**Kick-off: hot-swap power supply for the 1U rack server**

Each server runs two supplies side by side, sharing the load, so that data-centre staff can change one while the machine works. We need that supply: a plug-in module that turns mains into 12 V and 5 V standby. Volume is 100,000 a year. Works cost should stay under 45 dollars.

**Electrical**
- 100 to 240 V, 50 to 60 Hz, through the sites' 10 A IEC 60320 C13 cords.
- At least 650 W at 12 V, and 3.5 A at 5 V.
- Earthed case, and reinforced insulation from mains to output, to IEC 62368-1.

**The bay, which is fixed** (mm, from the module's front face and floor)
- Case 76 wide; 40.4 high over the first 70, 38.5 beyond; 346 long. It must not go in upside down.
- Backplane socket: 2 x 19 contacts at 2.54 pitch, 7 A each, in a 50.8 slot for a 1.6 board edge. The edge is centred 5.8 above the floor and ends at 345.
- The bay's left wall has a catch edge 12 in and 33 up. Whatever holds the module there reaches 1.5 to 2.5 past the case's side, and withdraws fully on release.

**Handling**
- No tools. Release force 5 to 20 N.
- Unseating takes up to 150 N. A locked module must also resist 150 N. Plugging in the cord pushes with 60 N.
- In service, nothing but the cord stands more than 16 mm out of the front. In front of the bay, 3 mm below floor level is free.
- At most 1.3 kg.

**Air**
- It arrives at the connector end at 0 to 50 °C and leaves at the front, at most 20 K warmer at full load.

Processes and suppliers are open.

## Design

Coordinates are in mm: x from the centre line, y from the front face, z from the underside.

### What the cord and the bay settle
I rate the main output at 61.7 A, or 740 W, which is 14% over the need, and standby at 4 A. At an efficiency of 91%, 760 W out takes 835 W in. That is 8.4 A at 100 V, within the cord's 10 A, and leaves 75 W of heat. To carry it off at 20 K from 50 °C takes 75 / (1.09 × 1,005 × 20) = 3.4 l/s.

The mechanical cases are 150 N on the handle, 150 N on the catch and 60 N into the inlet.

### A 40 mm fan in a 40.4 mm case
Two sheets of 0.8 over a 40 mm fan make 41.6, which is too high. A fan under full sheet would have to be below 38.8, off the common size. So floor and cover are cut away at the fan and closed with 0.2 film: 40 + 2 × 0.2 = 40.4. The fan moves 22 CFM (10.4 l/s) in free air, three times the need.

The fan (40) and the mains inlet's body (27.3) stand side by side in the 74.4 between the walls. Lamp and release go above the inlet.

### Choices weighed

| Question | Taken | Weighed | Why it loses |
|---|---|---|---|
| Front panel | separate, five rivets | folded up from the floor | the fan's opening leaves floor only on the left |
| Closing the case | seven tongues a side, four screws | a screw at each tongue | 14 more screws and collars; cost |
| Sheet | 0.8 | 1.2 | 78,000 mm² × 0.4 × 0.00785 = 245 g more, 1.35 kg in all |
| Catch | spring, tooth and arm in one | slider with coil spring | three pieces in the 4.8 between inlet and wall; cost |
| Handle | folding | fixed bow | finger room needs over 16 in front |
| Output | the board's own edge | separate connector | a further joint at 62 A |

Sheet of 1.0 might still meet the mass limit, but buys a quarter more steel. Cost decides for 0.8.

The cover steps down 1.9 behind the front section. Upside down, the deeper section meets the bay's floor with about 66 mm still outside.

### A catch beside the inlet
The latch is a 0.8 strip on the left wall. A slit frees a spring 9 high, which bends from y = 46, behind the rivets, and runs forward under them to the tooth. A spring that started ahead of the rivets would have only about 10 mm to bend in.

The tooth stands 1.8 proud. The panel's notch stops the arm after 4.8, about 7.3°, which draws the tooth's land in by 22.6 × sin 7.3° = 2.9. I estimate 6 to 10 N at the tab, depending on how far the steel flexes behind the slit. At the stop, the stiffer estimate gives 14 N × 55 / 0.96 mm³ = 800 MPa. Hardened steel bears that; the case's soft sheet would not, so the latch can't be a tongue of the base.

### A handle clear of the cord
The handle pivots 7.3 in front of the panel. It reaches 28.5 out for pulling and folds down below the inlet. One finger in the middle of the bar gives 150 × 69 / 4 / 15.3 mm³ = 170 MPa. Die-cast zinc yields above 200 at room temperature, but at less in exhaust air of up to 70 °C; if that value proves too near 170, the bar must be thicker. An unfilled plastic bar of this size would fail even with the pull spread over a hand. Wave washers hold the handle where it is put, and the pivot screws' shoulders set their squeeze.

### 62 amps, 31 mm of height
Between board and roof film there are 30.85 mm. The 25 x 50 bulk capacitor therefore lies down, and the boost choke, 29.5 high, leaves 1.35.

A boost stage feeds a 400 V bus. A resonant half bridge puts 200 V on 16 turns, so each secondary turn gives 12.5 V before losses.

At 7 A a contact, 61.7 A needs nine contacts each way, of 38. Four 0.07 foils would need 73 mm of width for 20.4 mm² of copper, more than the whole board. Two upright busbars carry the current beside the foil, at 61.7 / 20.4 = 3 A/mm² in the bar.

The boost heat sink takes 26 W. With 0.022 m² and an assumed 40 W/m²K it runs 30 K over the air around it.

### Mains potential 1.1 mm from the cover
Both sinks are live, and their tops lie 1.1 below the cover. Lowering them would cost fins, so one film lines the cover and another wraps the board. Both transformers' cores are wrapped in three layers of tape, because they bridge the barrier. Earth goes to a welded M4 stud; a heavy washer backs the lug's whole ring, which the 5.5 flange would not.

### Pieces and processes

| Piece | Material | Process | What it asks |
|---|---|---|---|
| Base, cover | galvanised steel 0.8 | progressive die | one thickness, inside radius 0.8, reliefs at bends |
| Front panel | the same | blanked, pressed | shallow dome, grille pierced afterwards |
| Latch | C45, 0.8 | progressive die, hardened, nickel plated | bent while soft, radius 1.2 |
| Release tab | PC-ABS V0 | moulded over the latch | 2° draft |
| Handle | zinc | die cast, tapped, powder coated | parting on the middle plane, 1.5° draft |
| Pivot screws | 23MnB4 | cold headed, thread rolled | small head |
| Lamp holder | TPE | moulded | bead soft enough to strip |
| Liners, fan patches | PC V0 film | steel-rule die | simple outlines |
| Heat sinks | 6063-T6 | extruded, sawn, drilled, tapped | one section each |
| Busbars | copper 1.2 | blanked, tinned | flat |
| Main board, control card | FR-4, 1.6 | etched, plated | on the main board, heavy copper and a bevelled edge |

Bought: fan, C14 inlet, lamp, magnetics, capacitors, semiconductors, header, standoffs, clinch nut, rivets, standard screws and washers, earth parts, clips, bumpers and silicone.

### Order of assembly
1. Screw devices to sinks; solder the board with busbars and control card.
2. Press in the standoffs, weld the stud, rivet in the panel and then the latch with its tab.
3. Fit inlet, lamp holder, lamp, earth lug, fan and handle.
4. Wrap the board, lay it in, drive its six screws, then plug in and clip the leads.
5. Stick the roof film into the cover; fit the cover and its four screws; stick on the fan patches.

### Check against the brief

| Target | Verdict |
|---|---|
| 650 W; 3.5 A standby | rated 740 W and 4 A; to be tested |
| Load sharing, change while running | not in the model yet: share control and an output switch that blocks reverse current are to be designed |
| 100 to 240 V, 10 A cord | 8.4 A at 100 V by calculation; to be tested |
| Earth, reinforced insulation | to be tested; layout rule 6.4 mm creepage |
| Section, length, keying | met with a fan of 40.0: 76 x 40.4 / 38.5, 346; rivet and pivot heads are flush. A fan above 40.0 would push the films out: at 40.5, which the side play allows for, the height is 40.9, a miss. The fan must be bought at 40.0 at most, which its maker has yet to be asked |
| Socket | met: edge 50.5 wide, 1.6 thick, centred at 5.8, ending at 345 |
| Catch reach, withdrawal | met: 1.8 proud; 1.1 inside the case's side at the stop |
| No tools; release 5 to 20 N | no tools: met; force estimated at 6 to 10 N, to be tested |
| Unseating, 150 N | to be tested, the zinc threads above all; by calculation, with the pull in the middle, the bar sees 170 MPa, the pivot screw at most about 360, the ear 29 in bearing |
| Locked, 150 N | about 470 MPa in the latch, which 44 HRC bears; to be tested |
| Cord push, 60 N | 20 MPa even if one of the five rivets took it all; panel stiffness to be tested |
| 16 mm in front | met: 13.6, at the tab |
| 3 mm below the floor | met: about 2 with the handle folded |
| Air from 0 to 50 °C, 20 K rise | the fan blows out at the front; range and rise to be tested in the closed case |
| 1.3 kg | 1.1 kg by estimate, which leaves 0.2 for foil and small board parts, not in the model yet; to be weighed |
| 45 dollars | not costed; to be worked out at 100,000 a year; served by 0.8 sheet, tongues and the one-piece latch |

Weak spots, open until mended or measured:
- The boost current shunt's pads may reach 128 °C at 10 A input, against the laminate's 130 °C. That is too close: the pads need more copper, or the shunt less resistance.
- The boost choke runs near 110 °C and has class F wire.
- The board has only 0.05 a side inside its film, which the tolerance on its width can use up; it must be made narrower.
- The mains stages are worked out by hand, and the two controllers' software is still to be written.

design.py (build123d, millimetres) builds the pieces and their assembly, and ends with product, the parts list, where each made piece names the folder of its shop programs. Its other words: bodies: what moves as one, the first standing still; joins: how the copies of a body hold; joints: a tree, each at 0 in the pose drawn; holds_by: the pair that keeps a setting, or hand, or load; lifted: off the floor for this move; stops: copies that meet at the end of a range; cables: drawn only; order: each copy with the way it comes from, and how far; show: about six seconds of the product at work; part_of: the larger machine; in_place: wound, tied or threaded where it sits; limbs: a latch, tab or flap that bends as part of its piece; yearly: how many are made in a year; spec: the ratings, loads, sizes and flows of such a product; tools: tool points with their payload. Part 1 of 2:

FILE: design.py
"""740 W hot-swap power supply for a 1U server. The handle end is at y = 0, the connector end at y = LENGTH."""
from math import radians, tan

from build123d import *


WIDTH, FRONT_H, REAR_H, CASE_L, LENGTH = 76, 40.4, 38.5, 336, 346
T, R = 0.8, 0.8  # sheet, inside bend radius
BEND = T + R
OUT = WIDTH / 2
IN, MID, FLAT = OUT - T, OUT - T / 2, OUT - BEND  # a wall's inner face, its middle, and where its bend begins
WALL_H, GUARD_H, STEP_Y, SKIRT_Y, SEAM_Z, SEAM_GAP = 40, 20, 63.5, 68, 30.6, 0.2
RELIEF, CORNER = 1, 0.4
TONGUE_W, TONGUE_PITCH, TONGUE_JOG, TONGUE_ANGLE, TONGUE_ROOT = 15, 82.3, 0.75, 35, 2.1
TONGUE_LAP, TONGUE_LEAN = 4, 9  # a wedge: its tip leads in by 0.6 and its root presses on the other piece's edge
COVER_TONGUES = [80.5 + i * TONGUE_PITCH for i in range(3)] + [325.4]
BASE_TONGUES = [102.4 + i * TONGUE_PITCH for i in range(3)]
SLOTS, SLOT_W, SLOT_PITCH, SLOT_Y = 14, 3.2, 5.1, 330.4
VENTS, VENT, VENT_WEB, VENT_TOP, MOUTH_W, MOUTH_H = (12, 3), (4.7, 5), 1.2, 31.4, 55, 10.6
LUG_W, LUG_L, COLLAR_H = 10, 9.6, 1  # lugs for the rivets and case screws, and the drawn collars
FRONT_SCREW, SIDE_SCREW = (-9.6, 4.8), (-32.8, 49.6)
FOOT_SCREWS = [(side * 31.3, 330) for side in (-1, 1)]
HEAD_D, HEAD_HOLE = 5.2, 4.1  # countersunk screws
RIVET_D, RIVET_BORE, RIVET_HEAD, RIVET_HOLE, RIVET_LIP = 3.5, 2.9, 4.4, 3.6, 0.3
PANEL_RIVETS = [(5.5, 6.7), (5.5, 33.7)]
FLOOR_RIVET = FRONT_SCREW  # under the inlet, it takes the push of the plug
LATCH_RIVETS = [(31, 34.2), (39, 34.2)]

# Fan 40: four holes 32 apart
FAN, FAN_L, FAN_HOLES, FAN_BORE, FAN_HUB, FAN_FLANGE, FAN_PILOT, FAN_SCREW = 40, 28, 32, 38.4, 23, 2.4, 3.5, 4
PATCH_T, LEAD_NOTCH = 0.2, (10, 6, 1.8)  # the notch: above the axis, width, depth
FAN_PLAY = 0.4  # a side, for a fan of 40 x 28 within 0.5
FAN_X, FAN_Z = 16, FRONT_H / 2
FAN_LEFT, FAN_BACK = FAN_X - FAN / 2, T + FAN_L
FAN_SCREWS = [(FAN_X + i * FAN_HOLES / 2, FAN_Z + j * FAN_HOLES / 2) for i in (-1, 1) for j in (-1, 1)]
CELL, CELL_PITCH, GRILLE, DOME_D, DOME_H = 6, 7.4, 35.8, 31.6, 1.2

# Inlet IEC 60320 C14: recess 24.25 x 16.3, pins 2 x 4, 14 apart, earth 4 off and 3 longer
INLET_X, INLET_Z, INLET_FLANGE, INLET_CUTOUT = -18.7, 16, (31, 23.6, 2.6), (27.5, 20)
RECESS, PIN, PIN_SPAN, PIN_L, EARTH_OFF, EARTH_LEAD = (24.25, 16.3, 18), (2, 4), 14, 14, 4, 3
INLET_FLOOR, INLET_BACK, TERMINAL_Y = RECESS[2] - INLET_FLANGE[2], 17.4, 25
NEUTRAL_PIN, LINE_PIN = [(INLET_X + side * PIN_SPAN / 2, INLET_Z + EARTH_OFF / 2) for side in (-1, 1)]
EARTH_PIN = (INLET_X, INLET_Z - EARTH_OFF / 2)
LAMP, SPARE_HOLE = (-17.3, 31.8), (-10.3, 31.8)
LAMP_D, LAMP_GRIP, LAMP_LEADS, LAMP_HOLE, BEZEL_D, BEZEL_H, HOLDER_L = 3, 2.7, 2.54, 4.6, 6.2, 0.9, 2.9

# Handle
PIVOT_Y, PIVOT_Z, EAR_R, BOSS_D, BOSS_H = -7.3, REAR_H / 2, 6, 6.6, 0.6
WAVE_T, WAVE_GAP = 0.5, 0.7  # the wave washer presses in a gap of 0.5 to 0.9
HANDLE_H, HANDLE_REACH, BAR_T, HUB_T, HANDLE_R, HANDLE_DRAFT = 8.5, 21.2, 3.5, 2.8, 5, 1.5
HANDLE_X = IN - BOSS_H - WAVE_GAP
PIVOT_HEAD, PIVOT_HEAD_H, PIVOT_CROSS, PIVOT_CROSS_DEPTH = 4, BOSS_H, 1.8, 0.7  # the head lies flush in the ear's dimple
PIVOT_THREAD, PIVOT_L, SHOULDER_D, PIVOT_HOLE = 2, 2.5, 3.1, 3.2  # the shoulder sets the wave washer's squeeze
NECK_BORE = (2.1, 0.5)  # in the hub, clear of the screw's plain neck, so that the shoulder seats
HEEL, HEEL_X, HEEL_R = 6.8, 34.5, 0.5  # behind each hub; it meets the panel and keeps the raised handle off the release tab
HUB_SINK, HANDLE_UP, HANDLE_DOWN = 3.2, -9, 92

LATCH_T, LATCH_R, LEAF_LOW, LEAF_TOP, LEAF_END = 0.8, 1.2, 20, 37.2, 54
SLIT, SLIT_Y, SLIT_Z, SLIT_END, LEAF_PRELOAD = 1.4, 26.5, 29.7, 46, 1.5  # the slit frees the spring from the riveted strip; the preload in degrees
ARM_LEFT, ARM_RIGHT, ARM_Z, CRANK_Y, CRANK_ANGLE = -33.5, -26, 38.8, -2, 50
BLADE_Y, BLADE_KEY, BLADE_HOLE = -9.6, (-29.5, -7.6), 1.5  # the tab's plastic flows through the hole
TOOTH_FRONT, TOOTH_BACK, TOOTH_Z, TOOTH_PROUD, TOOTH_LAND, TOOTH_HEEL = 12.4, 19, 33.2, 1.8, 2, 0.2
WINDOW_Y, WINDOW_L, WINDOW_H = 15.4, 8, 5
NOTCH_LEFT, NOTCH_RIGHT, NOTCH_Z = -33.9, -21.2, 37.2
TAB_LEFT, TAB_RIGHT, TAB_BACK, TAB_TIP, TAB_Z, TAB_H = -35.2, -24.8, -3.5, -13.6, 35.8, 4.4
LEAF_X = -IN + LATCH_T / 2
LATCH_PIVOT, LATCH_SWING = 37, 7.3  # the bent spring turns tooth and arm about this y

BOARD_T, BOARD_Z, BOARD_W, BOARD_FRONT, SHOULDER_Y, EDGE_W, EDGE_Y = 1.6, 5, 71, 40, 325, 50.5, 345
FINGERS, FINGER_PITCH = 19, 2.54
DECK = BOARD_Z + BOARD_T
POSTS = [(-22, 44.5), (31, 44.5), (-31, 160), (31, 180), (-31, 319.5), (31, 319.5)]
BUMPERS, BUMPER = [(20, 120), (-12, 205), (14.5, 268)], (8, 6.7, 4)  # under the heavy parts between the posts: across at root and tip, high
POST_D, KNURL, SCREW_HOLE, STUD, STUD_D, STUD_FLANGE = 4.2, 0.04, 3.2, (-24, 32.5), 4, (5.5, 0.8)
EARTH_WASHER = (12, 4.3, 1.6)  # DIN 7349 M4: on the stud's flange, it backs the whole ring of the lug
WASHER_Z = T + STUD_FLANGE[1]
LUG_Z = WASHER_Z + EARTH_WASHER[2]
MAINS_PLUG, FAN_PLUG, LAMP_PLUG = (-27, 64), (-31.5, 294), (-31.5, 304)
# Leads, and the insulating films
MAINS_LEAD, THIN_LEAD, MAINS_PITCH = 2.4, 1.1, 7.92
LINER_T, LINER_W, LINER_FRONT, LINER_SIDE, LINER_END = 0.25, 71.6, 39, 57, 312
LINER_R, LINER_HOLE, LINER_FLAP, LINER_TOP = 0.5, 4.6, 7, REAR_H - T - LINER_T
ROOF_W, ROOF_FRONT, ROOF_END = 70, 70, 290
FAN_CABLE, LAMP_CABLE, CLIP, CLIP_WALL, CLIP_Y = 3.4, 2.6, (5.4, 10, 7.8), 0.8, (85, 185, 275)
CLIP_X = (CLIP[0] - LINER_W) / 2 + LINER_T + LINER_R
# Heat sinks: from y, to y
SINK_X, SINK_H, SPINE, FIN_T, FIN_PITCH, SINK_SCREW_IN = 9, 30, 7, 1.3, 4.6, 4
FOOT_IN, FOOT_H = 2, 3  # the foot stands back, 3.3 from the copper of the devices' leads
BOOST_SINK, RESONANT_SINK, FOOT_TAP, FOOT_DRILL = (104, 174), (186, 226), 8, 10
FINS = {BOOST_SINK: (7, 17, 11), RESONANT_SINK: (5, 10, 8)}  # count, length, overhang: for 26 W and 5 W at 100 V mains
DEVICE_Z = SINK_H - FIN_T / 2 - 2.5 * FIN_PITCH  # the screws come out between two fins
# Busbars, 20 mm2 each, carry the 61.7 A beside the foil and cool the rectifiers' copper: x, and y of each leg
PLUS_BAR, GROUND_BAR = (13, (287.1, 301.6)), (-9.7, (295.3, 301.6, 323.8, 330.1))
BUS_T, BUS_H, BUS_ARCH, BUS_LEG, BUS_SEAT, BUS_SLOT = 1.2, 20, 3, 4.5, 0.9, (1.6, 5.3)
# Bought parts on the board: lead diameter and leads by pin number
LEAD_L, LEAD_PLAY = 3.2, 0.3
LEADS = {
    "Filter choke": (1.1, [(-5, -7.5), (5, -7.5), (-5, 7.5), (5, 7.5)]),
    "Boost choke": (1.2, [(0, -9), (0, 9)]),
    "Bulk capacitor": (1.5, [(5, -27.5), (-5, -27.5)]),
    "Resonant choke": (1, [(-5, -5), (-5, 5)]),
    "Main transformer": (2, [(-10, -14), (0, -14)] + [(x, 14) for x in (-13, -9, -4, 0, 4, 9, 13)]),
    "Standby transformer": (0.8, [(x, -7.5) for x in (7.5, 2.5, -3.5, -7.5)] + [(x, 7.5) for x in (-5, 5, 0)]),
    "Bridge rectifier": (1.1, [(-2.6, 5.08 * (1.5 - i)) for i in range(4)]),
    **dict.fromkeys(("Boost transistor", "Resonant transistor"), (0.8, [(-2.6, 2.54), (-6.6, 0), (-2.6, -2.54)])),
    "Boost diode": (0.8, [(-2.6, 2.54), (-2.6, -2.54)])}
PARTS = {
    "L1": ("Filter choke", 20, 63.5), "L2": ("Filter choke", -4, 91.5), "L3": ("Boost choke", -17, 141),
    "C6": ("Bulk capacitor", -16.5, 196.5), "L4": ("Resonant choke", 4, 238), "T1": ("Main transformer", 14.5, 268),
    "T2": ("Standby transformer", -25, 248), "D1": ("Bridge rectifier", SINK_X, 122), "D2": ("Boost diode", SINK_X, 162.5),
    "Q1": ("Boost transistor", SINK_X, 139.5), "Q14": ("Boost transistor", SINK_X, 151),
    "Q2": ("Resonant transistor", SINK_X, 212), "Q3": ("Resonant transistor", SINK_X, 197)}
TO_220F, GBU, DEVICE_TAB = (10.2, 12.6, 3.3, 4.7), (22, 14.5, 4, 3.6), 3.2  # width, below and above the screw, thickness; thickness under the screw
CAN_D, CAN_L, CAN_LIFT = 25, 50, 0.6
BOOST_D, BOOST_W, RING_LIFT = 29, 24, 0.5  # the boost choke at its largest, over two full layers: 1.35 under the roof liner
# Control card, upright on a right-angle header; two missing pins part the high side from the rest
CARD_L, CARD_H, CARD_X, CARD_Y, CARD_LIFT, CARD_ROW = 50, 29, 34, 212, 0.5, 2.5
HEADER_PITCH, HEADER_PIN, HEADER_HOLE, HEADER_X, HEADER_Z = 2, 0.5, 0.8, 28.4, CARD_LIFT + CARD_ROW
HEADER_PINS = [(i - 11) * HEADER_PITCH for i in (*range(15), 17, 18)]
HEADER_NETS = "VINS ISENSE PFC PGND VSENSE HOT LINE PGND PVCC LVG ON TRIP REPORT FB CS HB HVG"

SIDE, FRONT, BOTTOM = Plane.YZ, Plane.XZ, (Align.CENTER, Align.CENTER, Align.MIN)


def rounded(corners):
    """A polygon; a corner (u, v, r) is rounded."""
    with BuildSketch() as sketch:
        Polygon(*[c[:2] for c in corners], align=None)
        for u, v, r in (c for c in corners if len(c) == 3):
            fillet(sketch.vertices().sort_by_distance((u, v, 0))[0], r)
    face = sketch.face()
    return face if face.normal_at().Z > 0 else -face


def bent(points, t=T, r=R):
    """The section of a bent strip, from its middle line."""
    with BuildSketch() as sketch:
        with BuildLine():
            FilletPolyline(*points, radius=r + t / 2)
        trace(line_width=t)
    return sketch.sketch


def slab(plane, shape, start, end, mode=Mode.ADD):
    """Extrudes a shape between two coordinates of the axis square to the plane."""
    axis = Vector([abs(c) for c in plane.z_dir])
    with BuildSketch(Plane(axis * start, plane.x_dir, plane.z_dir)) as sketch:
        add(shape)
    extrude(sketch.sketch, end - start, dir=axis, mode=mode)


def turned(profile):
    """A piece of revolution about z, from (radius, z) corners."""
    with BuildPart() as part:
        with BuildSketch(FRONT):
            add(rounded(profile))
        revolve(axis=Axis.Z)
    return part.part


def facing(at, way):
    return Plane(at, z_dir=way).location


def emboss(face, d, h):
    """Raises a round boss of d on its flat top, with walls at 45 degrees."""
    with Locations(face):
        Cone(d / 2 + h, d / 2, h, align=BOTTOM)
    with Locations(face * Pos(0, 0, -T)):
        Cone(d / 2 + h, d / 2, h, align=BOTTOM, mode=Mode.SUBTRACT)


def collar(face):
    """Draws up a collar, tapped M3."""
    with Locations(face):
        Cylinder((3 + T) / 2, COLLAR_H, align=BOTTOM)
        Cylinder(3 / 2, 2 * COLLAR_H, mode=Mode.SUBTRACT)


def countersink(faces, d=HEAD_D, hole=HEAD_HOLE):
    with Locations(*faces):
        CounterSinkHole(hole / 2, d / 2, T, 90)


def tongues(side, places, way):
    """Tongues of a wall (way 1) or skirt (way -1) that step inward and lap behind the other piece."""
    root, rise = SEAM_Z - way * TONGUE_ROOT, TONGUE_JOG / tan(radians(TONGUE_ANGLE))
    knee, inner = SEAM_Z - way * SEAM_GAP / 2, side * (MID - TONGUE_JOG)
    tip = inner - side * (TONGUE_LAP + SEAM_GAP / 2) * tan(radians(TONGUE_LEAN))
    section = bent([(side * MID, root), (side * MID, knee - way * rise), (inner, knee), (tip, SEAM_Z + way * TONGUE_LAP)])
    for y in places:
        with BuildSketch(SIDE.offset(side * MID)) as notch:
            with Locations((y, SEAM_Z)):
                RectangleRounded(TONGUE_W + 2 * RELIEF, 2 * TONGUE_ROOT, CORNER)
        extrude(notch.sketch, T, both=True, mode=Mode.SUBTRACT)
        slab(FRONT, section, y - TONGUE_W / 2, y + TONGUE_W / 2)


def window(u, v, w, h, r=CORNER):
    return rounded([(u + i * w / 2, v + j * h / 2, r) for i, j in ((-1, -1), (1, -1), (1, 1), (-1, 1))])


def make_base():
    top, lug_z, cut = SEAM_Z - SEAM_GAP / 2, FRONT_H - 1.5 * T, FAN_BACK + 1.2
    with BuildPart() as base:
        slab(Plane.XY, rounded([(-FLAT, 0), (FAN_LEFT - FAN_PLAY, 0, 1), (FAN_LEFT - FAN_PLAY, cut, CORNER), (FLAT, cut), (FLAT, CASE_L), (-FLAT, CASE_L)]), 0, T)
        for side, start in ((-1, 0), (1, cut)):
            apron = [(0, BEND)] if side < 0 else [(cut, BEND), (cut, BEND + CORNER), (cut - RELIEF, BEND + CORNER), (cut - RELIEF, 0, CORNER), (0, 0, 1)]
            with BuildSketch() as wall:
                add(rounded([*apron, (0, PIVOT_Z - EAR_R, CORNER), (PIVOT_Y, PIVOT_Z - EAR_R), (PIVOT_Y, PIVOT_Z + EAR_R), (0, PIVOT_Z + EAR_R, CORNER),
                             (0, WALL_H, 1.5), (STEP_Y + 1, WALL_H, 2), (SKIRT_Y - SEAM_GAP, REAR_H - 1, 1), (SKIRT_Y - SEAM_GAP, top - 1.2, CORNER),
                             (SKIRT_Y + RELIEF, top - 1.2, CORNER), (SKIRT_Y + RELIEF, top, CORNER), (CASE_L + 0.5, top, 1.5), (CASE_L + 0.5, GUARD_H, 1),
                             (LENGTH, GUARD_H, 1.5), (LENGTH, 0, 1.5), (CASE_L + RELIEF, 0, CORNER), (CASE_L + RELIEF, BEND + CORNER), (CASE_L, BEND + CORNER), (CASE_L, BEND)]))
                with Locations((PIVOT_Y, PIVOT_Z)):
                    Circle(EAR_R)
                if side < 0:
                    add(window(WINDOW_Y, TOOTH_Z, WINDOW_L, WINDOW_H), mode=Mode.SUBTRACT)
                    add(window(SIDE_SCREW[1], WALL_H, LUG_W + 2 * RELIEF, 4.8), mode=Mode.SUBTRACT)
            slab(SIDE, wall.sketch, side * IN, side * OUT)
            slab(FRONT, bent([(side * (FLAT - T), T / 2), (side * MID, T / 2), (side * MID, BEND + T)]), start, CASE_L)
            tongues(side, BASE_TONGUES, 1)
            emboss(facing((side * IN, PIVOT_Y, PIVOT_Z), (-side, 0, 0)), BOSS_D, BOSS_H)
            with Locations(facing((side * OUT, PIVOT_Y, PIVOT_Z), (side, 0, 0))):
                Hole(PIVOT_HOLE / 2, 2 * T)
            countersink([facing((side * OUT, y, z), (side, 0, 0)) for y, z in PANEL_RIVETS + LATCH_RIVETS * (side < 0)], RIVET_HEAD, RIVET_HOLE)
        slab(FRONT, bent([(-MID, lug_z - 2), (-MID, lug_z), (LUG_L - OUT, lug_z)]), SIDE_SCREW[1] - LUG_W / 2, SIDE_SCREW[1] + LUG_W / 2)
        collar(facing((*SIDE_SCREW, lug_z - T / 2), (0, 0, -1)))
        countersink([facing((x, y, 0), (0, 0, -1)) for x, y in FOOT_SCREWS])
        countersink([facing((*FLOOR_RIVET, 0), (0, 0, -1))], RIVET_HEAD, RIVET_HOLE)
        with Locations(*POSTS):
            Hole(POST_D / 2, T)
    return base.part


def grille_cells():
    """Corners (x, z, r) of the 21 openings in front of the fan."""
    near, far, rim, edge = CELL_PITCH - CELL / 2, CELL_PITCH + CELL / 2, CELL_PITCH + CELL / 2 + 1.5, GRILLE / 2
    square = lambda u, v: [(u + i * CELL / 2, v + j * CELL / 2) for i, j in ((-1, -1), (1, -1), (1, 1), (-1, 1))]
    clipped = [(near, rim), (far - 0.2, rim), (far + 2, rim + 2.3), (far - 0.2, edge), (near, edge)]
    quarter = [square(CELL_PITCH, 0), square(CELL_PITCH, CELL_PITCH), [(-CELL / 2, rim), (CELL / 2, rim), (CELL / 2, edge), (-CELL / 2, edge)],
               clipped, [(-u, v) for u, v in clipped]]
    cells = [square(0, 0)] + [[(c * u - s * v, s * u + c * v) for u, v in cell] for cell in quarter for c, s in ((1, 0), (0, 1), (-1, 0), (0, -1))]
    return [[(FAN_X + u, FAN_Z + v, 0.5) for u, v in cell] for cell in cells]


def make_front_panel():
    edge, low, high, under = FLAT - T, PATCH_T, FRONT_H - PATCH_T, FRONT_H - T
    sill, brow = T + PATCH_T, under - PATCH_T
    lug_left, lug_right, slit = FRONT_SCREW[0] - LUG_W / 2, FRONT_SCREW[0] + LUG_W / 2, under - BEND - CORNER
    with BuildPart() as panel:
        with BuildSketch() as face:
            add(rounded([(-edge, sill, CORNER), (lug_left - RELIEF, sill, CORNER), (lug_left - RELIEF, FRONT_H - slit, CORNER), (lug_right + RELIEF, FRONT_H - slit, CORNER),
                         (lug_right + RELIEF, low, CORNER), (edge, low, CORNER), (edge, high, CORNER), (lug_right + RELIEF, high, CORNER),
                         (lug_right + RELIEF, slit, CORNER), (lug_left - RELIEF, slit, CORNER), (lug_left - RELIEF, brow, CORNER), (NOTCH_RIGHT, brow, CORNER),
                         (NOTCH_RIGHT, NOTCH_Z, CORNER), (NOTCH_LEFT, NOTCH_Z, CORNER), (NOTCH_LEFT, brow, CORNER), (-edge, brow, CORNER)]))
            add(window(INLET_X, INLET_Z, *INLET_CUTOUT), mode=Mode.SUBTRACT)
            with Locations(LAMP, SPARE_HOLE):
                Circle(LAMP_HOLE / 2, mode=Mode.SUBTRACT)
        slab(FRONT, face.sketch, 0, T)
        for side in (-1, 1):
            x = side * (IN - T / 2)
            slab(Plane.XY, bent([(side * (edge - T), T / 2), (x, T / 2), (x, LUG_L)]), 2, under - 0.6)
            with Locations(*[facing((side * IN, y, z), (side, 0, 0)) for y, z in PANEL_RIVETS]):
                Hole(RIVET_HOLE / 2, T)
        slab(SIDE, bent([(T / 2, slit), (T / 2, under - T / 2), (LUG_L, under - T / 2)]), lug_left, lug_right)
        slab(SIDE, bent([(T / 2, FRONT_H - slit), (T / 2, 1.5 * T), (LUG_L, 1.5 * T)]), lug_left, lug_right)
        with Locations((*FRONT_SCREW, under)):
            Hole(POST_D / 2, T)
        with Locations((*FLOOR_RIVET, 2 * T)):
            Hole(RIVET_HOLE / 2, T)
        emboss(facing((FAN_X, 0, FAN_Z), (0, -1, 0)), DOME_D, DOME_H)
        slab(FRONT, [rounded(cell) for cell in grille_cells()], -DOME_H, T, Mode.SUBTRACT)
        countersink([facing((x, 0, z), (0, -1, 0)) for x, z in FAN_SCREWS])
    return panel.part

def make_cover():
    high, low, back, edge = FRONT_H - T / 2, REAR_H - T / 2, CASE_L - T / 2, IN - 0.1
    lip, left, end, rear = FAN_BACK + 2 * FAN_PLAY + BEND, FAN_LEFT - FAN_PLAY, CASE_L - BEND, FLAT - 0.5
    with BuildPart() as cover:
        slab(SIDE, bent([(0, high), (STEP_Y, high), (STEP_Y + high - low, low), (back, low), (back, 1.5 * T), (CASE_L - LUG_L, 1.5 * T)]), -edge, edge)
        slab(Plane.XY, rounded([(-edge, 0, 1), (left, 0, 1.5), (left, lip + CORNER), (left + RELIEF, lip + CORNER), (left + RELIEF, lip),
                                (edge, lip, CORNER), (edge, STEP_Y - 3), (FLAT, STEP_Y - 1), (FLAT, end), (rear, end), (rear, CASE_L),
                                (-rear, CASE_L), (-rear, end), (-FLAT, end), (-FLAT, STEP_Y - 1), (-edge, STEP_Y - 3)]), 0, FRONT_H, Mode.INTERSECT)
        slab(SIDE, bent([(lip + T, high), (lip - BEND + T / 2, high), (lip - BEND + T / 2, FRONT_H - 4)]), left + RELIEF, rear)
        for side in (-1, 1):
            slab(FRONT, bent([(side * (FLAT - T), low), (side * MID, low), (side * MID, SEAM_Z + SEAM_GAP / 2)]), SKIRT_Y, end)
            tongues(side, COVER_TONGUES, -1)
        # Air slots run over the rear bend; the mouth below them takes the backplane's socket
        with BuildSketch(Plane.XY.offset(REAR_H)):
            with Locations((0, CASE_L)), GridLocations(SLOT_PITCH, 0, SLOTS, 1):
                RectangleRounded(SLOT_W, 2 * (CASE_L - SLOT_Y), 1.4)
        extrude(amount=VENT_TOP - REAR_H, mode=Mode.SUBTRACT)
        with BuildSketch(FRONT.offset(-CASE_L)):
            with Locations((0, VENT_TOP - (VENTS[1] * (VENT[1] + VENT_WEB) + VENT_WEB) / 2)), GridLocations(VENT[0] + VENT_WEB, VENT[1] + VENT_WEB, *VENTS):
                RectangleRounded(*VENT, CORNER)
            RectangleRounded(MOUTH_W, 2 * MOUTH_H, 1)
        extrude(amount=LUG_L, mode=Mode.SUBTRACT)
        countersink([Pos(x, y, FRONT_H) for x, y in (FRONT_SCREW, SIDE_SCREW)])
        for x, y in FOOT_SCREWS:
            collar(Pos(x, y, 2 * T))
    return cover.part


def crank_line():
    """Middle line (y, z) of the latch's arm, from its root to the blade inside the tab."""
    return [(SLIT_Y - SLIT / 2, ARM_Z), (CRANK_Y, ARM_Z), (CRANK_Y - (ARM_Z - TAB_Z) / tan(radians(CRANK_ANGLE)), TAB_Z), (BLADE_Y, TAB_Z)]


def make_latch():
    bend, s = LATCH_R + LATCH_T / 2, SLIT / 2
    knee, root, neck, tip = LEAF_X + bend, TOOTH_Z + bend, TOOTH_BACK + RELIEF, -OUT - TOOTH_PROUD
    with BuildPart() as latch:
        with BuildSketch() as leaf:
            add(rounded([(TOOTH_FRONT, LEAF_TOP), (TOOTH_FRONT, root), (TOOTH_BACK, root), (TOOTH_BACK, root + CORNER), (neck, root + CORNER, CORNER), (neck, LEAF_LOW, 2),
                         (LEAF_END, LEAF_LOW, 2), (LEAF_END, LEAF_TOP, 2), (SLIT_Y + s, LEAF_TOP, 1), (SLIT_Y + s, SLIT_Z + s, 1), (SLIT_END, SLIT_Z + s, 0.65),
                         (SLIT_END, SLIT_Z - s, 0.65), (SLIT_Y - s, SLIT_Z - s, 2), (SLIT_Y - s, LEAF_TOP)]))
            with Locations(*LATCH_RIVETS):
                Circle(RIVET_HOLE / 2, mode=Mode.SUBTRACT)
        slab(SIDE, leaf.sketch, -IN, -IN + LATCH_T)
        slab(FRONT, bent([(LEAF_X, root + CORNER), (LEAF_X, TOOTH_Z), (tip, TOOTH_Z)], LATCH_T, LATCH_R), TOOTH_FRONT, TOOTH_BACK)
        slab(Plane.XY, rounded([(tip, TOOTH_FRONT + TOOTH_LAND), (TOOTH_HEEL - OUT, TOOTH_BACK), (tip, TOOTH_BACK)]), 0, FRONT_H, Mode.SUBTRACT)
        slab(FRONT, bent([(LEAF_X, LEAF_TOP - 1), (LEAF_X, ARM_Z), (knee + LATCH_T, ARM_Z)], LATCH_T, LATCH_R), TOOTH_FRONT, SLIT_Y - s)
        split(bisect_by=SIDE.offset(knee), keep=Keep.BOTTOM)
        with BuildPart():
            slab(SIDE, bent(crank_line(), LATCH_T, LATCH_R), knee, ARM_RIGHT)
            slab(Plane.XY, rounded([(knee, SLIT_Y - s), (knee, TOOTH_FRONT - 2), (ARM_LEFT, TOOTH_FRONT - 4, 2), (ARM_LEFT, BLADE_Y + 1.5, 1), (ARM_LEFT + 1.5, BLADE_Y, 1),
                                    (ARM_RIGHT, BLADE_Y, 1), (ARM_RIGHT, TOOTH_FRONT, 2), (knee + 3, SLIT_Y - s, 1)]), 0, FRONT_H, Mode.INTERSECT)
        with Locations((*BLADE_KEY, TAB_Z)):
            Hole(BLADE_HOLE / 2)
    return latch.part


def make_release_tab():
    with BuildPart() as tab:
        with BuildSketch(Plane.XY.offset(TAB_Z)):
            add(rounded([(TAB_LEFT, TAB_BACK, 0.6), (TAB_LEFT, TAB_BACK - 5, 1), (TAB_RIGHT - 4, TAB_TIP, 1.5), (TAB_RIGHT, TAB_TIP, 1.5), (TAB_RIGHT, TAB_BACK, 0.6)]))
        extrude(amount=TAB_H / 2)
        draft(tab.faces().filter_by(Axis.Z, reverse=True), Plane.XY.offset(TAB_Z), 2)
        fillet(tab.edges().group_by(Axis.Z)[-1], 0.4)
        mirror(about=Plane.XY.offset(TAB_Z))
        with BuildSketch(Plane.XY.offset(TAB_Z)):  # cored from below
            add(window(TAB_RIGHT - 3.2, TAB_TIP + 2.6, 3, 2, 0.8))
        extrude(amount=-TAB_H / 2, taper=-2, mode=Mode.SUBTRACT)
        add(make_latch(), mode=Mode.SUBTRACT)  # moulded over the blade
    return tab.part


def make_handle(tapped=True):
    """About its pivot axis, x."""
    hub, bar, r = HANDLE_X - HUB_T, HANDLE_X - BAR_T, HANDLE_H / 2
    half = [(HANDLE_X, -HANDLE_REACH, HANDLE_R), (HANDLE_X, HANDLE_H), (hub, HANDLE_H), (hub, -r, 20), (bar, BAR_T - HANDLE_REACH, 1.5)]
    with BuildPart() as handle:
        with BuildSketch():
            add(rounded(half + [(-x, *rest) for x, *rest in reversed(half)]))
        extrude(amount=r)
        draft(handle.faces().filter_by(Axis.Z, reverse=True), Plane.XY, HANDLE_DRAFT)
        fillet(handle.edges().group_by(Axis.Z)[-1], 0.7)
        mirror(about=Plane.XY)
        slab(SIDE, rounded([(-OUT, r + 1), (-OUT, -r - 1), (0, -r - 1), (0, -r), (HEEL + 0.1, -r, r), (HEEL, r, HEEL_R), (0, r), (0, r + 1)]), -OUT, OUT, Mode.INTERSECT)
        with BuildSketch(SIDE):  # beside the inlet the hubs are round
            Rectangle(2 * HANDLE_H, 2 * HANDLE_H, align=(Align.MIN, Align.CENTER))
            Circle(r, mode=Mode.SUBTRACT)
        extrude(amount=HEEL_X, both=True, mode=Mode.SUBTRACT)
        if tapped:
            Cylinder(PIVOT_THREAD / 2, WIDTH, rotation=(0, 90, 0), mode=Mode.SUBTRACT)
            with Locations(*[facing((side * hub, 0, 0), (-side, 0, 0)) for side in (-1, 1)]):
                CounterSinkHole(PIVOT_THREAD / 2, HUB_SINK / 2, HUB_T, 90)
            with Locations(*[facing((side * HANDLE_X, 0, 0), (side, 0, 0)) for side in (-1, 1)]):
                Hole(NECK_BORE[0] / 2, NECK_BORE[1])
    return handle.part


def cross(span, arm):
    """Corners of a cross recess."""
    quarter = [(span / 2, -arm / 2), (span / 2, arm / 2), (arm / 2, arm / 2)]
    return [(c * u - s * v, s * u + c * v) for c, s in ((1, 0), (0, 1), (-1, 0), (0, -1)) for u, v in quarter]


def screw(profile, top, span, depth):
    with BuildPart() as part:
        add(turned(profile))
        slab(Plane.XY, rounded(cross(span, span / 4)), top, top - depth, Mode.SUBTRACT)
    return part.part


def pivot_profile(shank=PIVOT_THREAD):
    seat = -T - WAVE_GAP
    return [(0, PIVOT_HEAD_H), (PIVOT_HEAD / 2 - 0.4, PIVOT_HEAD_H), (PIVOT_HEAD / 2, PIVOT_HEAD_H - 0.4), (PIVOT_HEAD / 2, 0), (SHOULDER_D / 2, 0),
            (SHOULDER_D / 2, seat), (shank / 2, seat), (shank / 2, seat - PIVOT_L + 0.2), (shank / 2 - 0.2, seat - PIVOT_L), (0, seat - PIVOT_L)]


def make_pivot_screw():
    return screw(pivot_profile(), PIVOT_HEAD_H, PIVOT_CROSS, PIVOT_CROSS_DEPTH)


def make_countersunk_screw(d, length):
    """Thin, undercut head."""
    neck = max(d, HEAD_HOLE - 0.3) / 2
    under = neck - HEAD_D / 2
    return screw([(0, 0), (HEAD_D / 2, 0), (neck, under), *[(d / 2, under)] * (d / 2 < neck), (d / 2, 0.3 - length), (d / 2 - 0.3, -length), (0, -length)], 0, 2.8, 1.2)


def make_pan_screw(length):
    return screw([(0, 2.4), (2.8, 2.4, 1.3), (2.8, 0), (1.5, 0), (1.5, 0.35 - length), (1.15, -length), (0, -length)], 2.4, 3, 1.6)


def make_button_screw(length):
    with BuildPart() as part:
        add(turned([(0, 1.65), (1.15, 1.65), (2.3, 1.2, 3), (2.85, 0.25), (2.85, 0), (1.5, 0), (1.5, 0.35 - length), (1.15, -length), (0, -length)]))
        with BuildSketch(Plane.XY.offset(1.65)):
            RegularPolygon(1, 6, major_radius=False)
        extrude(amount=-1, mode=Mode.SUBTRACT)
    return part.part


def make_rivet(grip):
    """Tubular rivet as set: flush outside, rolled over inside."""
    return turned([(RIVET_BORE / 2, 0), (RIVET_HEAD / 2, 0), (RIVET_D / 2, (RIVET_D - RIVET_HEAD) / 2), (RIVET_D / 2, -grip), (RIVET_HEAD / 2, -grip),
                   (RIVET_HEAD / 2, -grip - RIVET_LIP), (RIVET_BORE / 2, -grip - RIVET_LIP)])


def ring(outside, bore, h):
    return turned([(bore / 2, 0), (outside / 2, 0), (outside / 2, h), (bore / 2, h)])


def make_clinch_nut():
    shank = POST_D / 2 + KNURL
    return turned([(1.5, -0.75), (shank, -0.75), (shank, 0), (3.15, 0), (3.15, 1.5), (1.5, 1.5)])


def make_standoff():
    return turned([(1.5, 0), (POST_D / 2 + KNURL, 0), (POST_D / 2 + KNURL, T), (POST_D / 2, T), (POST_D / 2, BOARD_Z), (1.5, BOARD_Z)])


def make_stud():
    d, h = STUD_FLANGE
    return turned([(0, 0), (d / 2, 0), (d / 2, h), (STUD_D / 2, h), (STUD_D / 2, 9.5), (STUD_D / 2 - 0.45, 10), (0, 10)])


def make_bumper():
    root, tip, h = BUMPER
    return turned([(0, 0), (root / 2, 0), (tip / 2, -h), (0, -h)])


def make_nut():
    with BuildPart() as nut:
        with BuildSketch():
            RegularPolygon(7 / 2, 6, major_radius=False)
            Circle(STUD_D / 2, mode=Mode.SUBTRACT)
        extrude(amount=3.2)
    return nut.part


def make_earth_lug():
    with BuildPart() as lug:
        add(ring(8, 4.3, 0.8))
        Box(7, 3.4, 0.8, align=(Align.MIN, Align.CENTER, Align.MIN))
        Hole(4.3 / 2)
        with Locations((9, 0, 1.8)):
            Cylinder(1.8, 6, rotation=(0, 90, 0))
    return lug.part


def make_lamp_holder():
    """A grommet: its bead snaps behind the panel and its bore grips the lamp."""
    neck = LAMP_HOLE / 2
    return turned([(LAMP_GRIP / 2, BEZEL_H), (BEZEL_D / 2 - 0.1, BEZEL_H, 0.6), (BEZEL_D / 2, 0), (neck, 0), (neck, -T), (neck + 0.3, -T - 0.3), (neck - 0.2, -HOLDER_L), (LAMP_GRIP / 2, -HOLDER_L)])


def make_lamp():
    with BuildPart() as lamp:
        add(turned([(0, 0), (1.9, 0), (1.9, 1), (LAMP_D / 2, 1), (LAMP_D / 2, 5.16, 1.45), (0, 5.16)]))
        with GridLocations(LAMP_LEADS, 0, 2, 1):
            Box(0.5, 0.5, 4, align=(Align.CENTER, Align.CENTER, Align.MAX))
    return lamp.part


def make_inlet():
    (w, h), (a, b, _) = [size / 2 for size in INLET_CUTOUT], [size / 2 for size in RECESS]
    with BuildPart() as inlet:
        slab(FRONT, window(0, 0, *INLET_FLANGE[:2], 1.2), -INLET_FLANGE[2], 0)
        fillet(inlet.edges().group_by(Axis.Y)[0], 0.5)
        slab(FRONT, window(0, 0, 2 * w - 0.2, 2 * h - 0.2, 1), 0, INLET_BACK)
        for side in (-1, 1):  # snap wings
            slab(SIDE, rounded([(T, side * (h - 0.1)), (T, side * (h + 0.5)), (6, side * (h - 0.1))]), -5, 5)
        slab(FRONT, rounded([(-a, b, 2.5), (-a, 4 - b, 1), (4 - a, -b, 1), (a - 4, -b, 1), (a, 4 - b, 1), (a, b, 2.5)]), -INLET_FLANGE[2], INLET_FLOOR, Mode.SUBTRACT)
        with Locations(*[(x - INLET_X, INLET_FLOOR, z - INLET_Z) for x, z in (LINE_PIN, NEUTRAL_PIN, EARTH_PIN)]):
            Box(PIN[0], INLET_BACK, PIN[1], mode=Mode.SUBTRACT)
    return inlet.part


def make_inlet_pin(length):
    with BuildPart() as pin:
        slab(FRONT, rounded([(i * PIN[0] / 2, j * PIN[1] / 2) for i, j in ((-1, -1), (1, -1), (1, 1), (-1, 1))]), INLET_FLOOR - length, INLET_BACK)
        chamfer(pin.edges().group_by(Axis.Y)[0], 0.5)
        with Locations((0, INLET_BACK, 0)):
            Box(0.8, TERMINAL_Y - INLET_BACK, PIN[1], align=(Align.CENTER, Align.MIN, Align.CENTER))
    return pin.part


def make_fan_frame():
    """Along z from its outlet face, z = 0, to z = -FAN_L."""
    with BuildPart() as frame:
        for z in (0, FAN_FLANGE - FAN_L):
            slab(Plane.XY, window(0, 0, FAN, FAN, 2.5), z, z - FAN_FLANGE)
        chamfer(frame.edges().group_by(Axis.Z)[-1], 0.4)
        with BuildSketch():
            Circle(FAN / 2 - 0.1)
            with GridLocations(FAN_HOLES, FAN_HOLES, 2, 2):
                Circle(3.2)
                Circle(FAN_PILOT / 2, mode=Mode.SUBTRACT)
        extrude(amount=-FAN_L)
        with GridLocations(FAN_HOLES, FAN_HOLES, 2, 2):
            Hole(FAN_PILOT / 2, FAN_L)
        Hole(FAN_BORE / 2, FAN_L)
        with BuildSketch(Plane.XY.offset(-2)):
            with PolarLocations(FAN_HUB / 2 + 3.4, 4, 45):
                Rectangle(9, 1.2)
        extrude(amount=-5)
        add(turned([(0, 0), (FAN_HUB / 2, 0), (FAN_HUB / 2, -7), (4, -7), (4, -22), (0, -22)]))
        with Locations((-FAN / 2, LEAD_NOTCH[0])):
            Box(FAN / 4, LEAD_NOTCH[1], 2 * LEAD_NOTCH[2], mode=Mode.SUBTRACT)
    return frame.part


def make_impeller():
    with BuildPart() as impeller:
        with BuildSketch(Plane.XY.offset(-25)) as root:
            with Locations((FAN_HUB / 2 + 3, 0)):
                Rectangle(8.4, 1.4)
        blade = Solid.extrude_linear_with_rotation(root.sketch.face(), (0, 0, 0), (0, 0, 16), 55)
        with PolarLocations(0, 5):
            add(blade)
        add(turned([(4.05, -7.5), (FAN_HUB / 2, -7.5), (FAN_HUB / 2, -27, 3), (0, -27), (0, -22.05), (4.05, -22.05)]))
    return impeller.part


def make_fan_patch():
    with BuildPart() as patch:
        slab(Plane.XY, window(0, FAN_PLAY / 2, FAN + FAN_PLAY, FAN_L + FAN_PLAY), 0, PATCH_T)
    return patch.part


def make_liner():
    """Wraps the board. Its flaps fold in under the roof liner, so that the cover's tongues meet no free edge."""
    x, z, top = (LINER_W - LINER_T) / 2, T + LINER_T / 2, LINER_TOP - LINER_T / 2
    with BuildPart() as liner:
        slab(FRONT, bent([(LINER_FLAP - x, top), (-x, top), (-x, z), (x, z), (x, top), (x - LINER_FLAP, top)], LINER_T, LINER_R), LINER_SIDE, LINER_END)
        for post_x, y in POSTS[2:4]:  # notches for the screwdriver
            slab(Plane.XY, window(0, y, 2 * abs(post_x) + 7, 8, 1) & window(post_x, y, 14, 10), top - T, top + T, Mode.SUBTRACT)
        slab(Plane.XY, window(0, LINER_SIDE, LINER_W - 2 * (LINER_R + LINER_T), 2 * (LINER_SIDE - LINER_FRONT), 1), T, T + LINER_T)
        with Locations(*[post for post in POSTS if post[1] < LINER_END]):
            Hole(LINER_HOLE / 2, 2 * T)
    return liner.part


def make_roof_liner():
    """Insulates the sinks and magnetics from the cover."""
    with BuildPart() as liner:
        slab(Plane.XY, window(0, (ROOF_FRONT + ROOF_END) / 2, ROOF_W, ROOF_END - ROOF_FRONT, 2), 0, LINER_T)
    return liner.part


def sink_section(span):
    """Corners (x, z); the devices lie against x = 0, under the two top fins."""
    count, length, overhang = FINS[span]
    tops = [SINK_H - i * FIN_PITCH for i in range(count)]
    fin = lambda root, tip, z: [(root, z - FIN_T), (tip, z - FIN_T), (tip, z), (root, z)]
    right = [p for z in reversed(tops) for p in fin(SPINE, SPINE + length, z)]
    left = [p for z in tops[:2] for p in reversed(fin(0, -overhang, z))]
    return [(FOOT_IN, 0), (SPINE, 0)] + [(x, z, 0.5) for x, z in right[:-1] + left[1:] + [(0, FOOT_H), (FOOT_IN, FOOT_H)]]


def sink_screws(span):
    return [(SINK_X + (FOOT_IN + SPINE) / 2, y) for y in (span[0] + SINK_SCREW_IN, span[1] - SINK_SCREW_IN)]


def devices(span):
    return [y for _, x, y in PARTS.values() if x == SINK_X and span[0] < y < span[1]]


def make_sink(span):
    with BuildPart() as sink:
        slab(FRONT, rounded(sink_section(span)), *span)
        with Locations(*[facing((0, y, DEVICE_Z), (-1, 0, 0)) for y in devices(span)]):
            Hole(3 / 2, SPINE + 1)
        for x, y in sink_screws(span):
            add(Pos(x - SINK_X, y) * turned([(0, 0), (1.5, 0), (1.5, FOOT_TAP), (1.25, FOOT_TAP), (1.25, FOOT_DRILL), (0, FOOT_DRILL + 0.75)]), mode=Mode.SUBTRACT)
    return sink.part


def make_busbar(bar):
    """Stands upright on its legs, along the air, and bridges the small parts between them."""
    x, legs = bar
    front, back, half = legs[0] - BUS_LEG / 2, legs[-1] + BUS_LEG / 2, len(legs) // 2
    start, end = legs[half - 1] + BUS_LEG / 2 + BUS_SEAT, legs[half] - BUS_LEG / 2 - BUS_SEAT
    with BuildPart() as busbar:
        with BuildSketch() as blank:
            add(rounded([(front, 0), (start, 0), (start, BUS_ARCH, 1), (end, BUS_ARCH, 1), (end, 0), (back, 0), (back, BUS_H, 2), (front, BUS_H, 2)]))
            add([window(y, 0, BUS_LEG, 2 * LEAD_L, 0.6) for y in legs])
        slab(SIDE, blank.sketch, x - BUS_T / 2, x + BUS_T / 2)
    return busbar.part


def board_outline():
    half = [(BOARD_W / 2, BOARD_FRONT, 1), (BOARD_W / 2, SHOULDER_Y, 1), (EDGE_W / 2, SHOULDER_Y, 1), (EDGE_W / 2, EDGE_Y - 1), (EDGE_W / 2 - 1, EDGE_Y)]
    return half + [(-x, *rest) for x, *rest in reversed(half)]

def make_main_board():
    with BuildPart() as board:
        slab(Plane.XY, rounded(board_outline()), 0, BOARD_T)
        chamfer(board.edges().filter_by(Axis.X).group_by(Axis.Y)[-1], 0.4)
        with BuildSketch():
            with Locations(*POSTS, *sink_screws(BOOST_SINK), *sink_screws(RESONANT_SINK)):
                Circle(SCREW_HOLE / 2)
            with Locations(*[(HEADER_X, CARD_Y + y) for y in HEADER_PINS]):
                Circle(HEADER_HOLE / 2)
            for name, x, y in PARTS.values():
                with Locations((x, y)), Locations(*LEADS[name][1]):
                    Circle((LEADS[name][0] + LEAD_PLAY) / 2)
            with Locations(*[(x, y) for x, legs in (PLUS_BAR, GROUND_BAR) for y in legs]):
                SlotOverall(BUS_SLOT[1], BUS_SLOT[0], 90)
        extrude(amount=BOARD_T, mode=Mode.SUBTRACT)
    return board.part


def card_outline():
    return [(-CARD_L / 2, 0, 1), (CARD_L / 2, 0, 1), (CARD_L / 2, CARD_H, 1), (-CARD_L / 2, CARD_H, 1)]


def make_control_card():
    with BuildPart() as card:
        slab(Plane.XY, rounded(card_outline()), 0, BOARD_T)
        with Locations(*[(-y, CARD_ROW) for y in HEADER_PINS]):
            Hole(HEADER_HOLE / 2)
    return card.part


def make_header_pin():
    with BuildPart() as pin:
        slab(FRONT, bent([(HEADER_X, -LEAD_L), (HEADER_X, HEADER_Z), (CARD_X + 1, HEADER_Z)], HEADER_PIN, 0.3), -HEADER_PIN / 2, HEADER_PIN / 2)
    return pin.part


def make_header():
    face, ends = CARD_X - BOARD_T, (HEADER_PINS[0], HEADER_PINS[-1])
    with BuildPart() as header:
        slab(SIDE, window(sum(ends) / 2, HEADER_Z, ends[1] - ends[0] + HEADER_PITCH, HEADER_PITCH, 0.3), face - HEADER_PITCH, face)
        with Locations(*[(face, y, HEADER_Z) for y in HEADER_PINS]):
            Box(3 * HEADER_PITCH, HEADER_PIN, HEADER_PIN, mode=Mode.SUBTRACT)
    return header.part


def leads(name, top):
    d, places = LEADS[name]
    with Locations((0, 0, -LEAD_L)), Locations(*places):
        Cylinder(d / 2, LEAD_L + top, align=BOTTOM)


def make_ring_choke(name, d, thick):
    """A wound ring that stands on a base, edge-on to the air."""
    with BuildPart() as choke:
        with Locations(facing((0, 0, d / 2 + RING_LIFT), (1, 0, 0))):
            add(turned([(d / 6, -thick / 2, 3), (d / 2, -thick / 2, 3), (d / 2, thick / 2, 3), (d / 6, thick / 2, 3)]))
        Box(thick, 0.8 * d, 1.5, align=BOTTOM)
        leads(name, 1)
    return choke.part


def make_ferrite(name, w, length, h):
    """A bobbin and its winding in a closed ferrite core; a transformer's sizes hold over the tape round its core."""
    with BuildPart() as part:
        Box(w - 4, length, 2, align=BOTTOM)
        with Locations((0, 0, 2)):
            Box(w, 0.55 * length, h - 2, align=BOTTOM)
        with Locations((0, 0, h / 2 + 1)):
            Cylinder(min(w - 4, length) / 2 - 0.5, 0.6 * h)
        leads(name, 1)
    return part.part


def make_bulk_capacitor():
    z = CAN_LIFT + CAN_D / 2
    with BuildPart() as can:
        with Locations((0, 0, z)):
            Cylinder(CAN_D / 2, CAN_L, rotation=(90, 0, 0))
        fillet(can.edges().filter_by(GeomType.CIRCLE), 1.5)
        leads("Bulk capacitor", z)
        with Locations(*[(x, y + 1, z) for x, y in LEADS["Bulk capacitor"][1]]):
            Box(1.6, 4, 1.6)
    return can.part


def make_silicone_bed():
    """Carries the bulk capacitor, whose two leads alone would break in a knock."""
    with BuildPart() as bed:
        Box(0.6 * CAN_D, 0.7 * CAN_L, 3, align=BOTTOM)
        add(make_bulk_capacitor(), mode=Mode.SUBTRACT)
    return bed.part


def make_cable_clip():
    """Sticks under the liner's flap; the fan's and lamp's cables snap in from the side."""
    w, length, h = CLIP
    with BuildPart() as clip:
        slab(FRONT, window(0, -h / 2, w, h), -length / 2, length / 2)
        slab(FRONT, [window(0, -h / 2, w - 2 * CLIP_WALL, h - 2 * CLIP_WALL)], -length, length, Mode.SUBTRACT)
        slab(FRONT, [window(w / 2, -h / 2, w, LAMP_CABLE)], -length, length, Mode.SUBTRACT)
    return clip.part


def make_device(name, w, below, above, thick):
    """An insulated package that lies against the sink, at x = 0."""
    foot = DEVICE_Z - below
    with BuildPart() as device:
        slab(FRONT, rounded([(0, foot), (0, DEVICE_Z + above), (-DEVICE_TAB, DEVICE_Z + above), (-DEVICE_TAB, DEVICE_Z - 3.4), (-thick, DEVICE_Z - 3.4), (-thick, foot)]), -w / 2, w / 2)
        with Locations(facing((0, 0, DEVICE_Z), (1, 0, 0))):
            Hole(SCREW_HOLE / 2)
        leads(name, foot + 0.5)
        for x, y in (lead for lead in LEADS[name][1] if lead[0] < -thick):  # the drain is cranked out, for creepage
            with Locations((x - 0.5, y, foot + 0.5)):
                Box(-x - 2, 1, 0.6, align=(Align.MIN, Align.CENTER, Align.CENTER))
    return device.part


def on_board(ref):
    return Pos(*PARTS[ref][1:], DECK)


if __name__ == "__main__":
    DOWN, AHEAD = (0, 0, -1), (0, -1, 0)
    fan_place = Pos(FAN_X, T, FAN_Z) * Rot(90, 0, 0)
    case_screw, fan_screw, short_screw, long_screw = make_countersunk_screw(3, 4), make_countersunk_screw(FAN_SCREW, 10), make_pan_screw(5), make_button_screw(8)
    rivet, pivot_screw, wave_washer = make_rivet(2 * T), make_pivot_screw(), ring(7, 3.2, WAVE_T)
    standoff, patch, inlet_pin, header_pin = make_standoff(), make_fan_patch(), make_inlet_pin(PIN_L), make_header_pin()
    filter_choke, transistor, bumper, clip = make_ring_choke("Filter choke", 24, 13), make_device("Resonant transistor", *TO_220F), make_bumper(), make_cable_clip()
    assembly = Compound(children=[
        Pos() * make_base(),  # Base-1
        Pos() * make_front_panel(),  # Front panel-1
        facing((*FRONT_SCREW, FRONT_H - 2 * T), DOWN) * make_clinch_nut(),  # Clinch nut-1
        Pos() * make_cover(),  # Cover-1
        *[facing((side * OUT, y, z), (side, 0, 0)) * rivet for side in (-1, 1) for y, z in PANEL_RIVETS],  # Panel rivet
        facing((*FLOOR_RIVET, 0), DOWN) * rivet,  # Panel rivet-5
        *[Pos(x, y, FRONT_H) * case_screw for x, y in (FRONT_SCREW, SIDE_SCREW)],  # Case screw
        *[facing((x, y, 0), DOWN) * case_screw for x, y in FOOT_SCREWS],  # Case screw
        Pos() * make_latch(),  # Latch-1
        Pos() * make_release_tab(),  # Release tab-1
        *[facing((-OUT, y, z), (-1, 0, 0)) * rivet for y, z in LATCH_RIVETS],  # Latch rivet
        Pos(0, PIVOT_Y, PIVOT_Z) * make_handle(),  # Handle-1
        *[facing((side * HANDLE_X, PIVOT_Y, PIVOT_Z), (side, 0, 0)) * wave_washer for side in (-1, 1)],  # Wave washer
        *[facing((side * (OUT - BOSS_H), PIVOT_Y, PIVOT_Z), (side, 0, 0)) * pivot_screw for side in (-1, 1)],  # Pivot screw, thread lock
        Pos(INLET_X, 0, INLET_Z) * make_inlet(),  # Inlet-1
        *[Pos(x, 0, z) * inlet_pin for x, z in (LINE_PIN, NEUTRAL_PIN)],  # Inlet pin
        Pos(EARTH_PIN[0], 0, EARTH_PIN[1]) * make_inlet_pin(PIN_L + EARTH_LEAD),  # Earth pin-1
        Pos(LAMP[0], 0, LAMP[1]) * Rot(90, 0, 0) * make_lamp_holder(),  # Lamp holder-1
        Pos(LAMP[0], HOLDER_L + 1, LAMP[1]) * Rot(90, 0, 0) * make_lamp(),  # Status lamp-1
        fan_place * make_fan_frame(),  # Fan frame-1
        fan_place * make_impeller(),  # Fan impeller-1
        *[facing((x, 0, z), AHEAD) * fan_screw for x, z in FAN_SCREWS],  # Fan screw
        *[Pos(FAN_X, T + FAN_L / 2, z) * patch for z in (FRONT_H - PATCH_T, 0)],  # Fan patch
        Pos(*STUD, T) * make_stud(),  # Earth stud-1
        Pos(*STUD, WASHER_Z) * ring(*EARTH_WASHER),  # Earth washer-1
        Pos(*STUD, LUG_Z) * make_earth_lug(),  # Earth lug-1
        Pos(*STUD, LUG_Z + 0.8) * ring(8, 4.3, 0.5),  # Toothed washer-1
        Pos(*STUD, LUG_Z + 1.3) * make_nut(),  # Earth nut-1
        *[Pos(post) * standoff for post in POSTS],  # Standoff
        Pos() * make_liner(),  # Liner-1
        Pos(0, 0, LINER_TOP) * make_roof_liner(),  # Roof liner-1
        *[Pos(CLIP_X, y, LINER_TOP - LINER_T) * clip for y in CLIP_Y],  # Cable clip
        Pos(0, 0, BOARD_Z) * make_main_board(),  # Main board-1
        *[Pos(*at, BOARD_Z) * bumper for at in BUMPERS],  # Board bumper
        Pos(0, 0, DECK) * make_busbar(PLUS_BAR),  # Plus busbar-1
        Pos(0, 0, DECK) * make_busbar(GROUND_BAR),  # Ground busbar-1
        *[Pos(*post, DECK) * short_screw for post in POSTS],  # Board screw, nylon patch
        Plane((CARD_X, CARD_Y, DECK + CARD_LIFT), AHEAD, (-1, 0, 0)).location * make_control_card(),  # Control card-1
        Pos(0, CARD_Y, DECK) * make_header(),  # Card header-1
        *[Pos(0, CARD_Y + y, DECK) * header_pin for y in HEADER_PINS],  # Header pin
        Pos(SINK_X, 0, DECK) * make_sink(BOOST_SINK),  # Boost heat sink-1
        Pos(SINK_X, 0, DECK) * make_sink(RESONANT_SINK),  # Resonant heat sink-1
        *[facing((SINK_X - DEVICE_TAB, y, DECK + DEVICE_Z), (-1, 0, 0)) * long_screw for y in devices(BOOST_SINK) + devices(RESONANT_SINK)],  # Sink screw, nylon patch
        *[facing((x, y, BOARD_Z), DOWN) * long_screw for x, y in sink_screws(BOOST_SINK) + sink_screws(RESONANT_SINK)],  # Sink screw, nylon patch
        on_board("D1") * make_device("Bridge rectifier", *GBU),  # Bridge rectifier-1
        on_board("D2") * make_device("Boost diode", *TO_220F),  # Boost diode-1
        *[on_board(ref) * transistor for ref in ("Q1", "Q14")],  # Boost transistor
        *[on_board(ref) * transistor for ref in ("Q2", "Q3")],  # Resonant transistor
        *[on_board(ref) * filter_choke for ref in ("L1", "L2")],  # Filter choke
        on_board("L3") * make_ring_choke("Boost choke", BOOST_D, BOOST_W),  # Boost choke-1
        on_board("C6") * make_bulk_capacitor(),  # Bulk capacitor-1
        on_board("C6") * make_silicone_bed(),  # Silicone bed-1
        on_board("L4") * make_ferrite("Resonant choke", 20, 17, 20),  # Resonant choke-1
        on_board("T1") * make_ferrite("Main transformer", 36, 33, 25),  # Main transformer-1
        on_board("T2") * make_ferrite("Standby transformer", 20, 18, 17),  # Standby transformer-1
    ])


def copies(name, first, last=None):
    return [f"{name}-{i}" for i in (range(first, last + 1) if last else range(1, first + 1))]


def made(folder, material, finish, **more):
    return {"folder": folder, "material": material, "finish": finish, **more}


def bought(name, finish, material=None, grams=None, **more):
    return {"bought": name, "finish": finish, **({"material": material} if material else {}), **({"grams": grams} if grams else {}), **more}


def thread(d, pitch, start, end, male=True):
    return {"male": male, "d": d, "pitch": pitch, "from": start, "to": end}


def put(names, way=(0, 0, 1), travel=45):
    return {"put": [names] if isinstance(names, str) else names, "from": way, "travel": travel}


def wire(d, colour, *points):
    """A lead through points; it runs along the line between each point's neighbours."""
    ways = [(Vector(points[min(i + 1, len(points) - 1)]) - Vector(points[max(i - 1, 0)])).normalized() for i in range(len(points))]
    return {"d": d, "finish": colour + " plastic", "through": [["case", point, tuple(way)] for point, way in zip(points, ways)]}


def plugged(plug, offset=0):
    """A lead's last points, down into its plug on the board."""
    return [(plug[0], plug[1] + offset, DECK + h) for h in (12, 0)]


def clipped(drop):
    """The way of a cable through the clips."""
    return [(CLIP_X, y, LINER_TOP - LINER_T - CLIP_WALL - drop) for y in (CLIP_Y[0] - 20, *CLIP_Y, CLIP_Y[-1] + 10)]
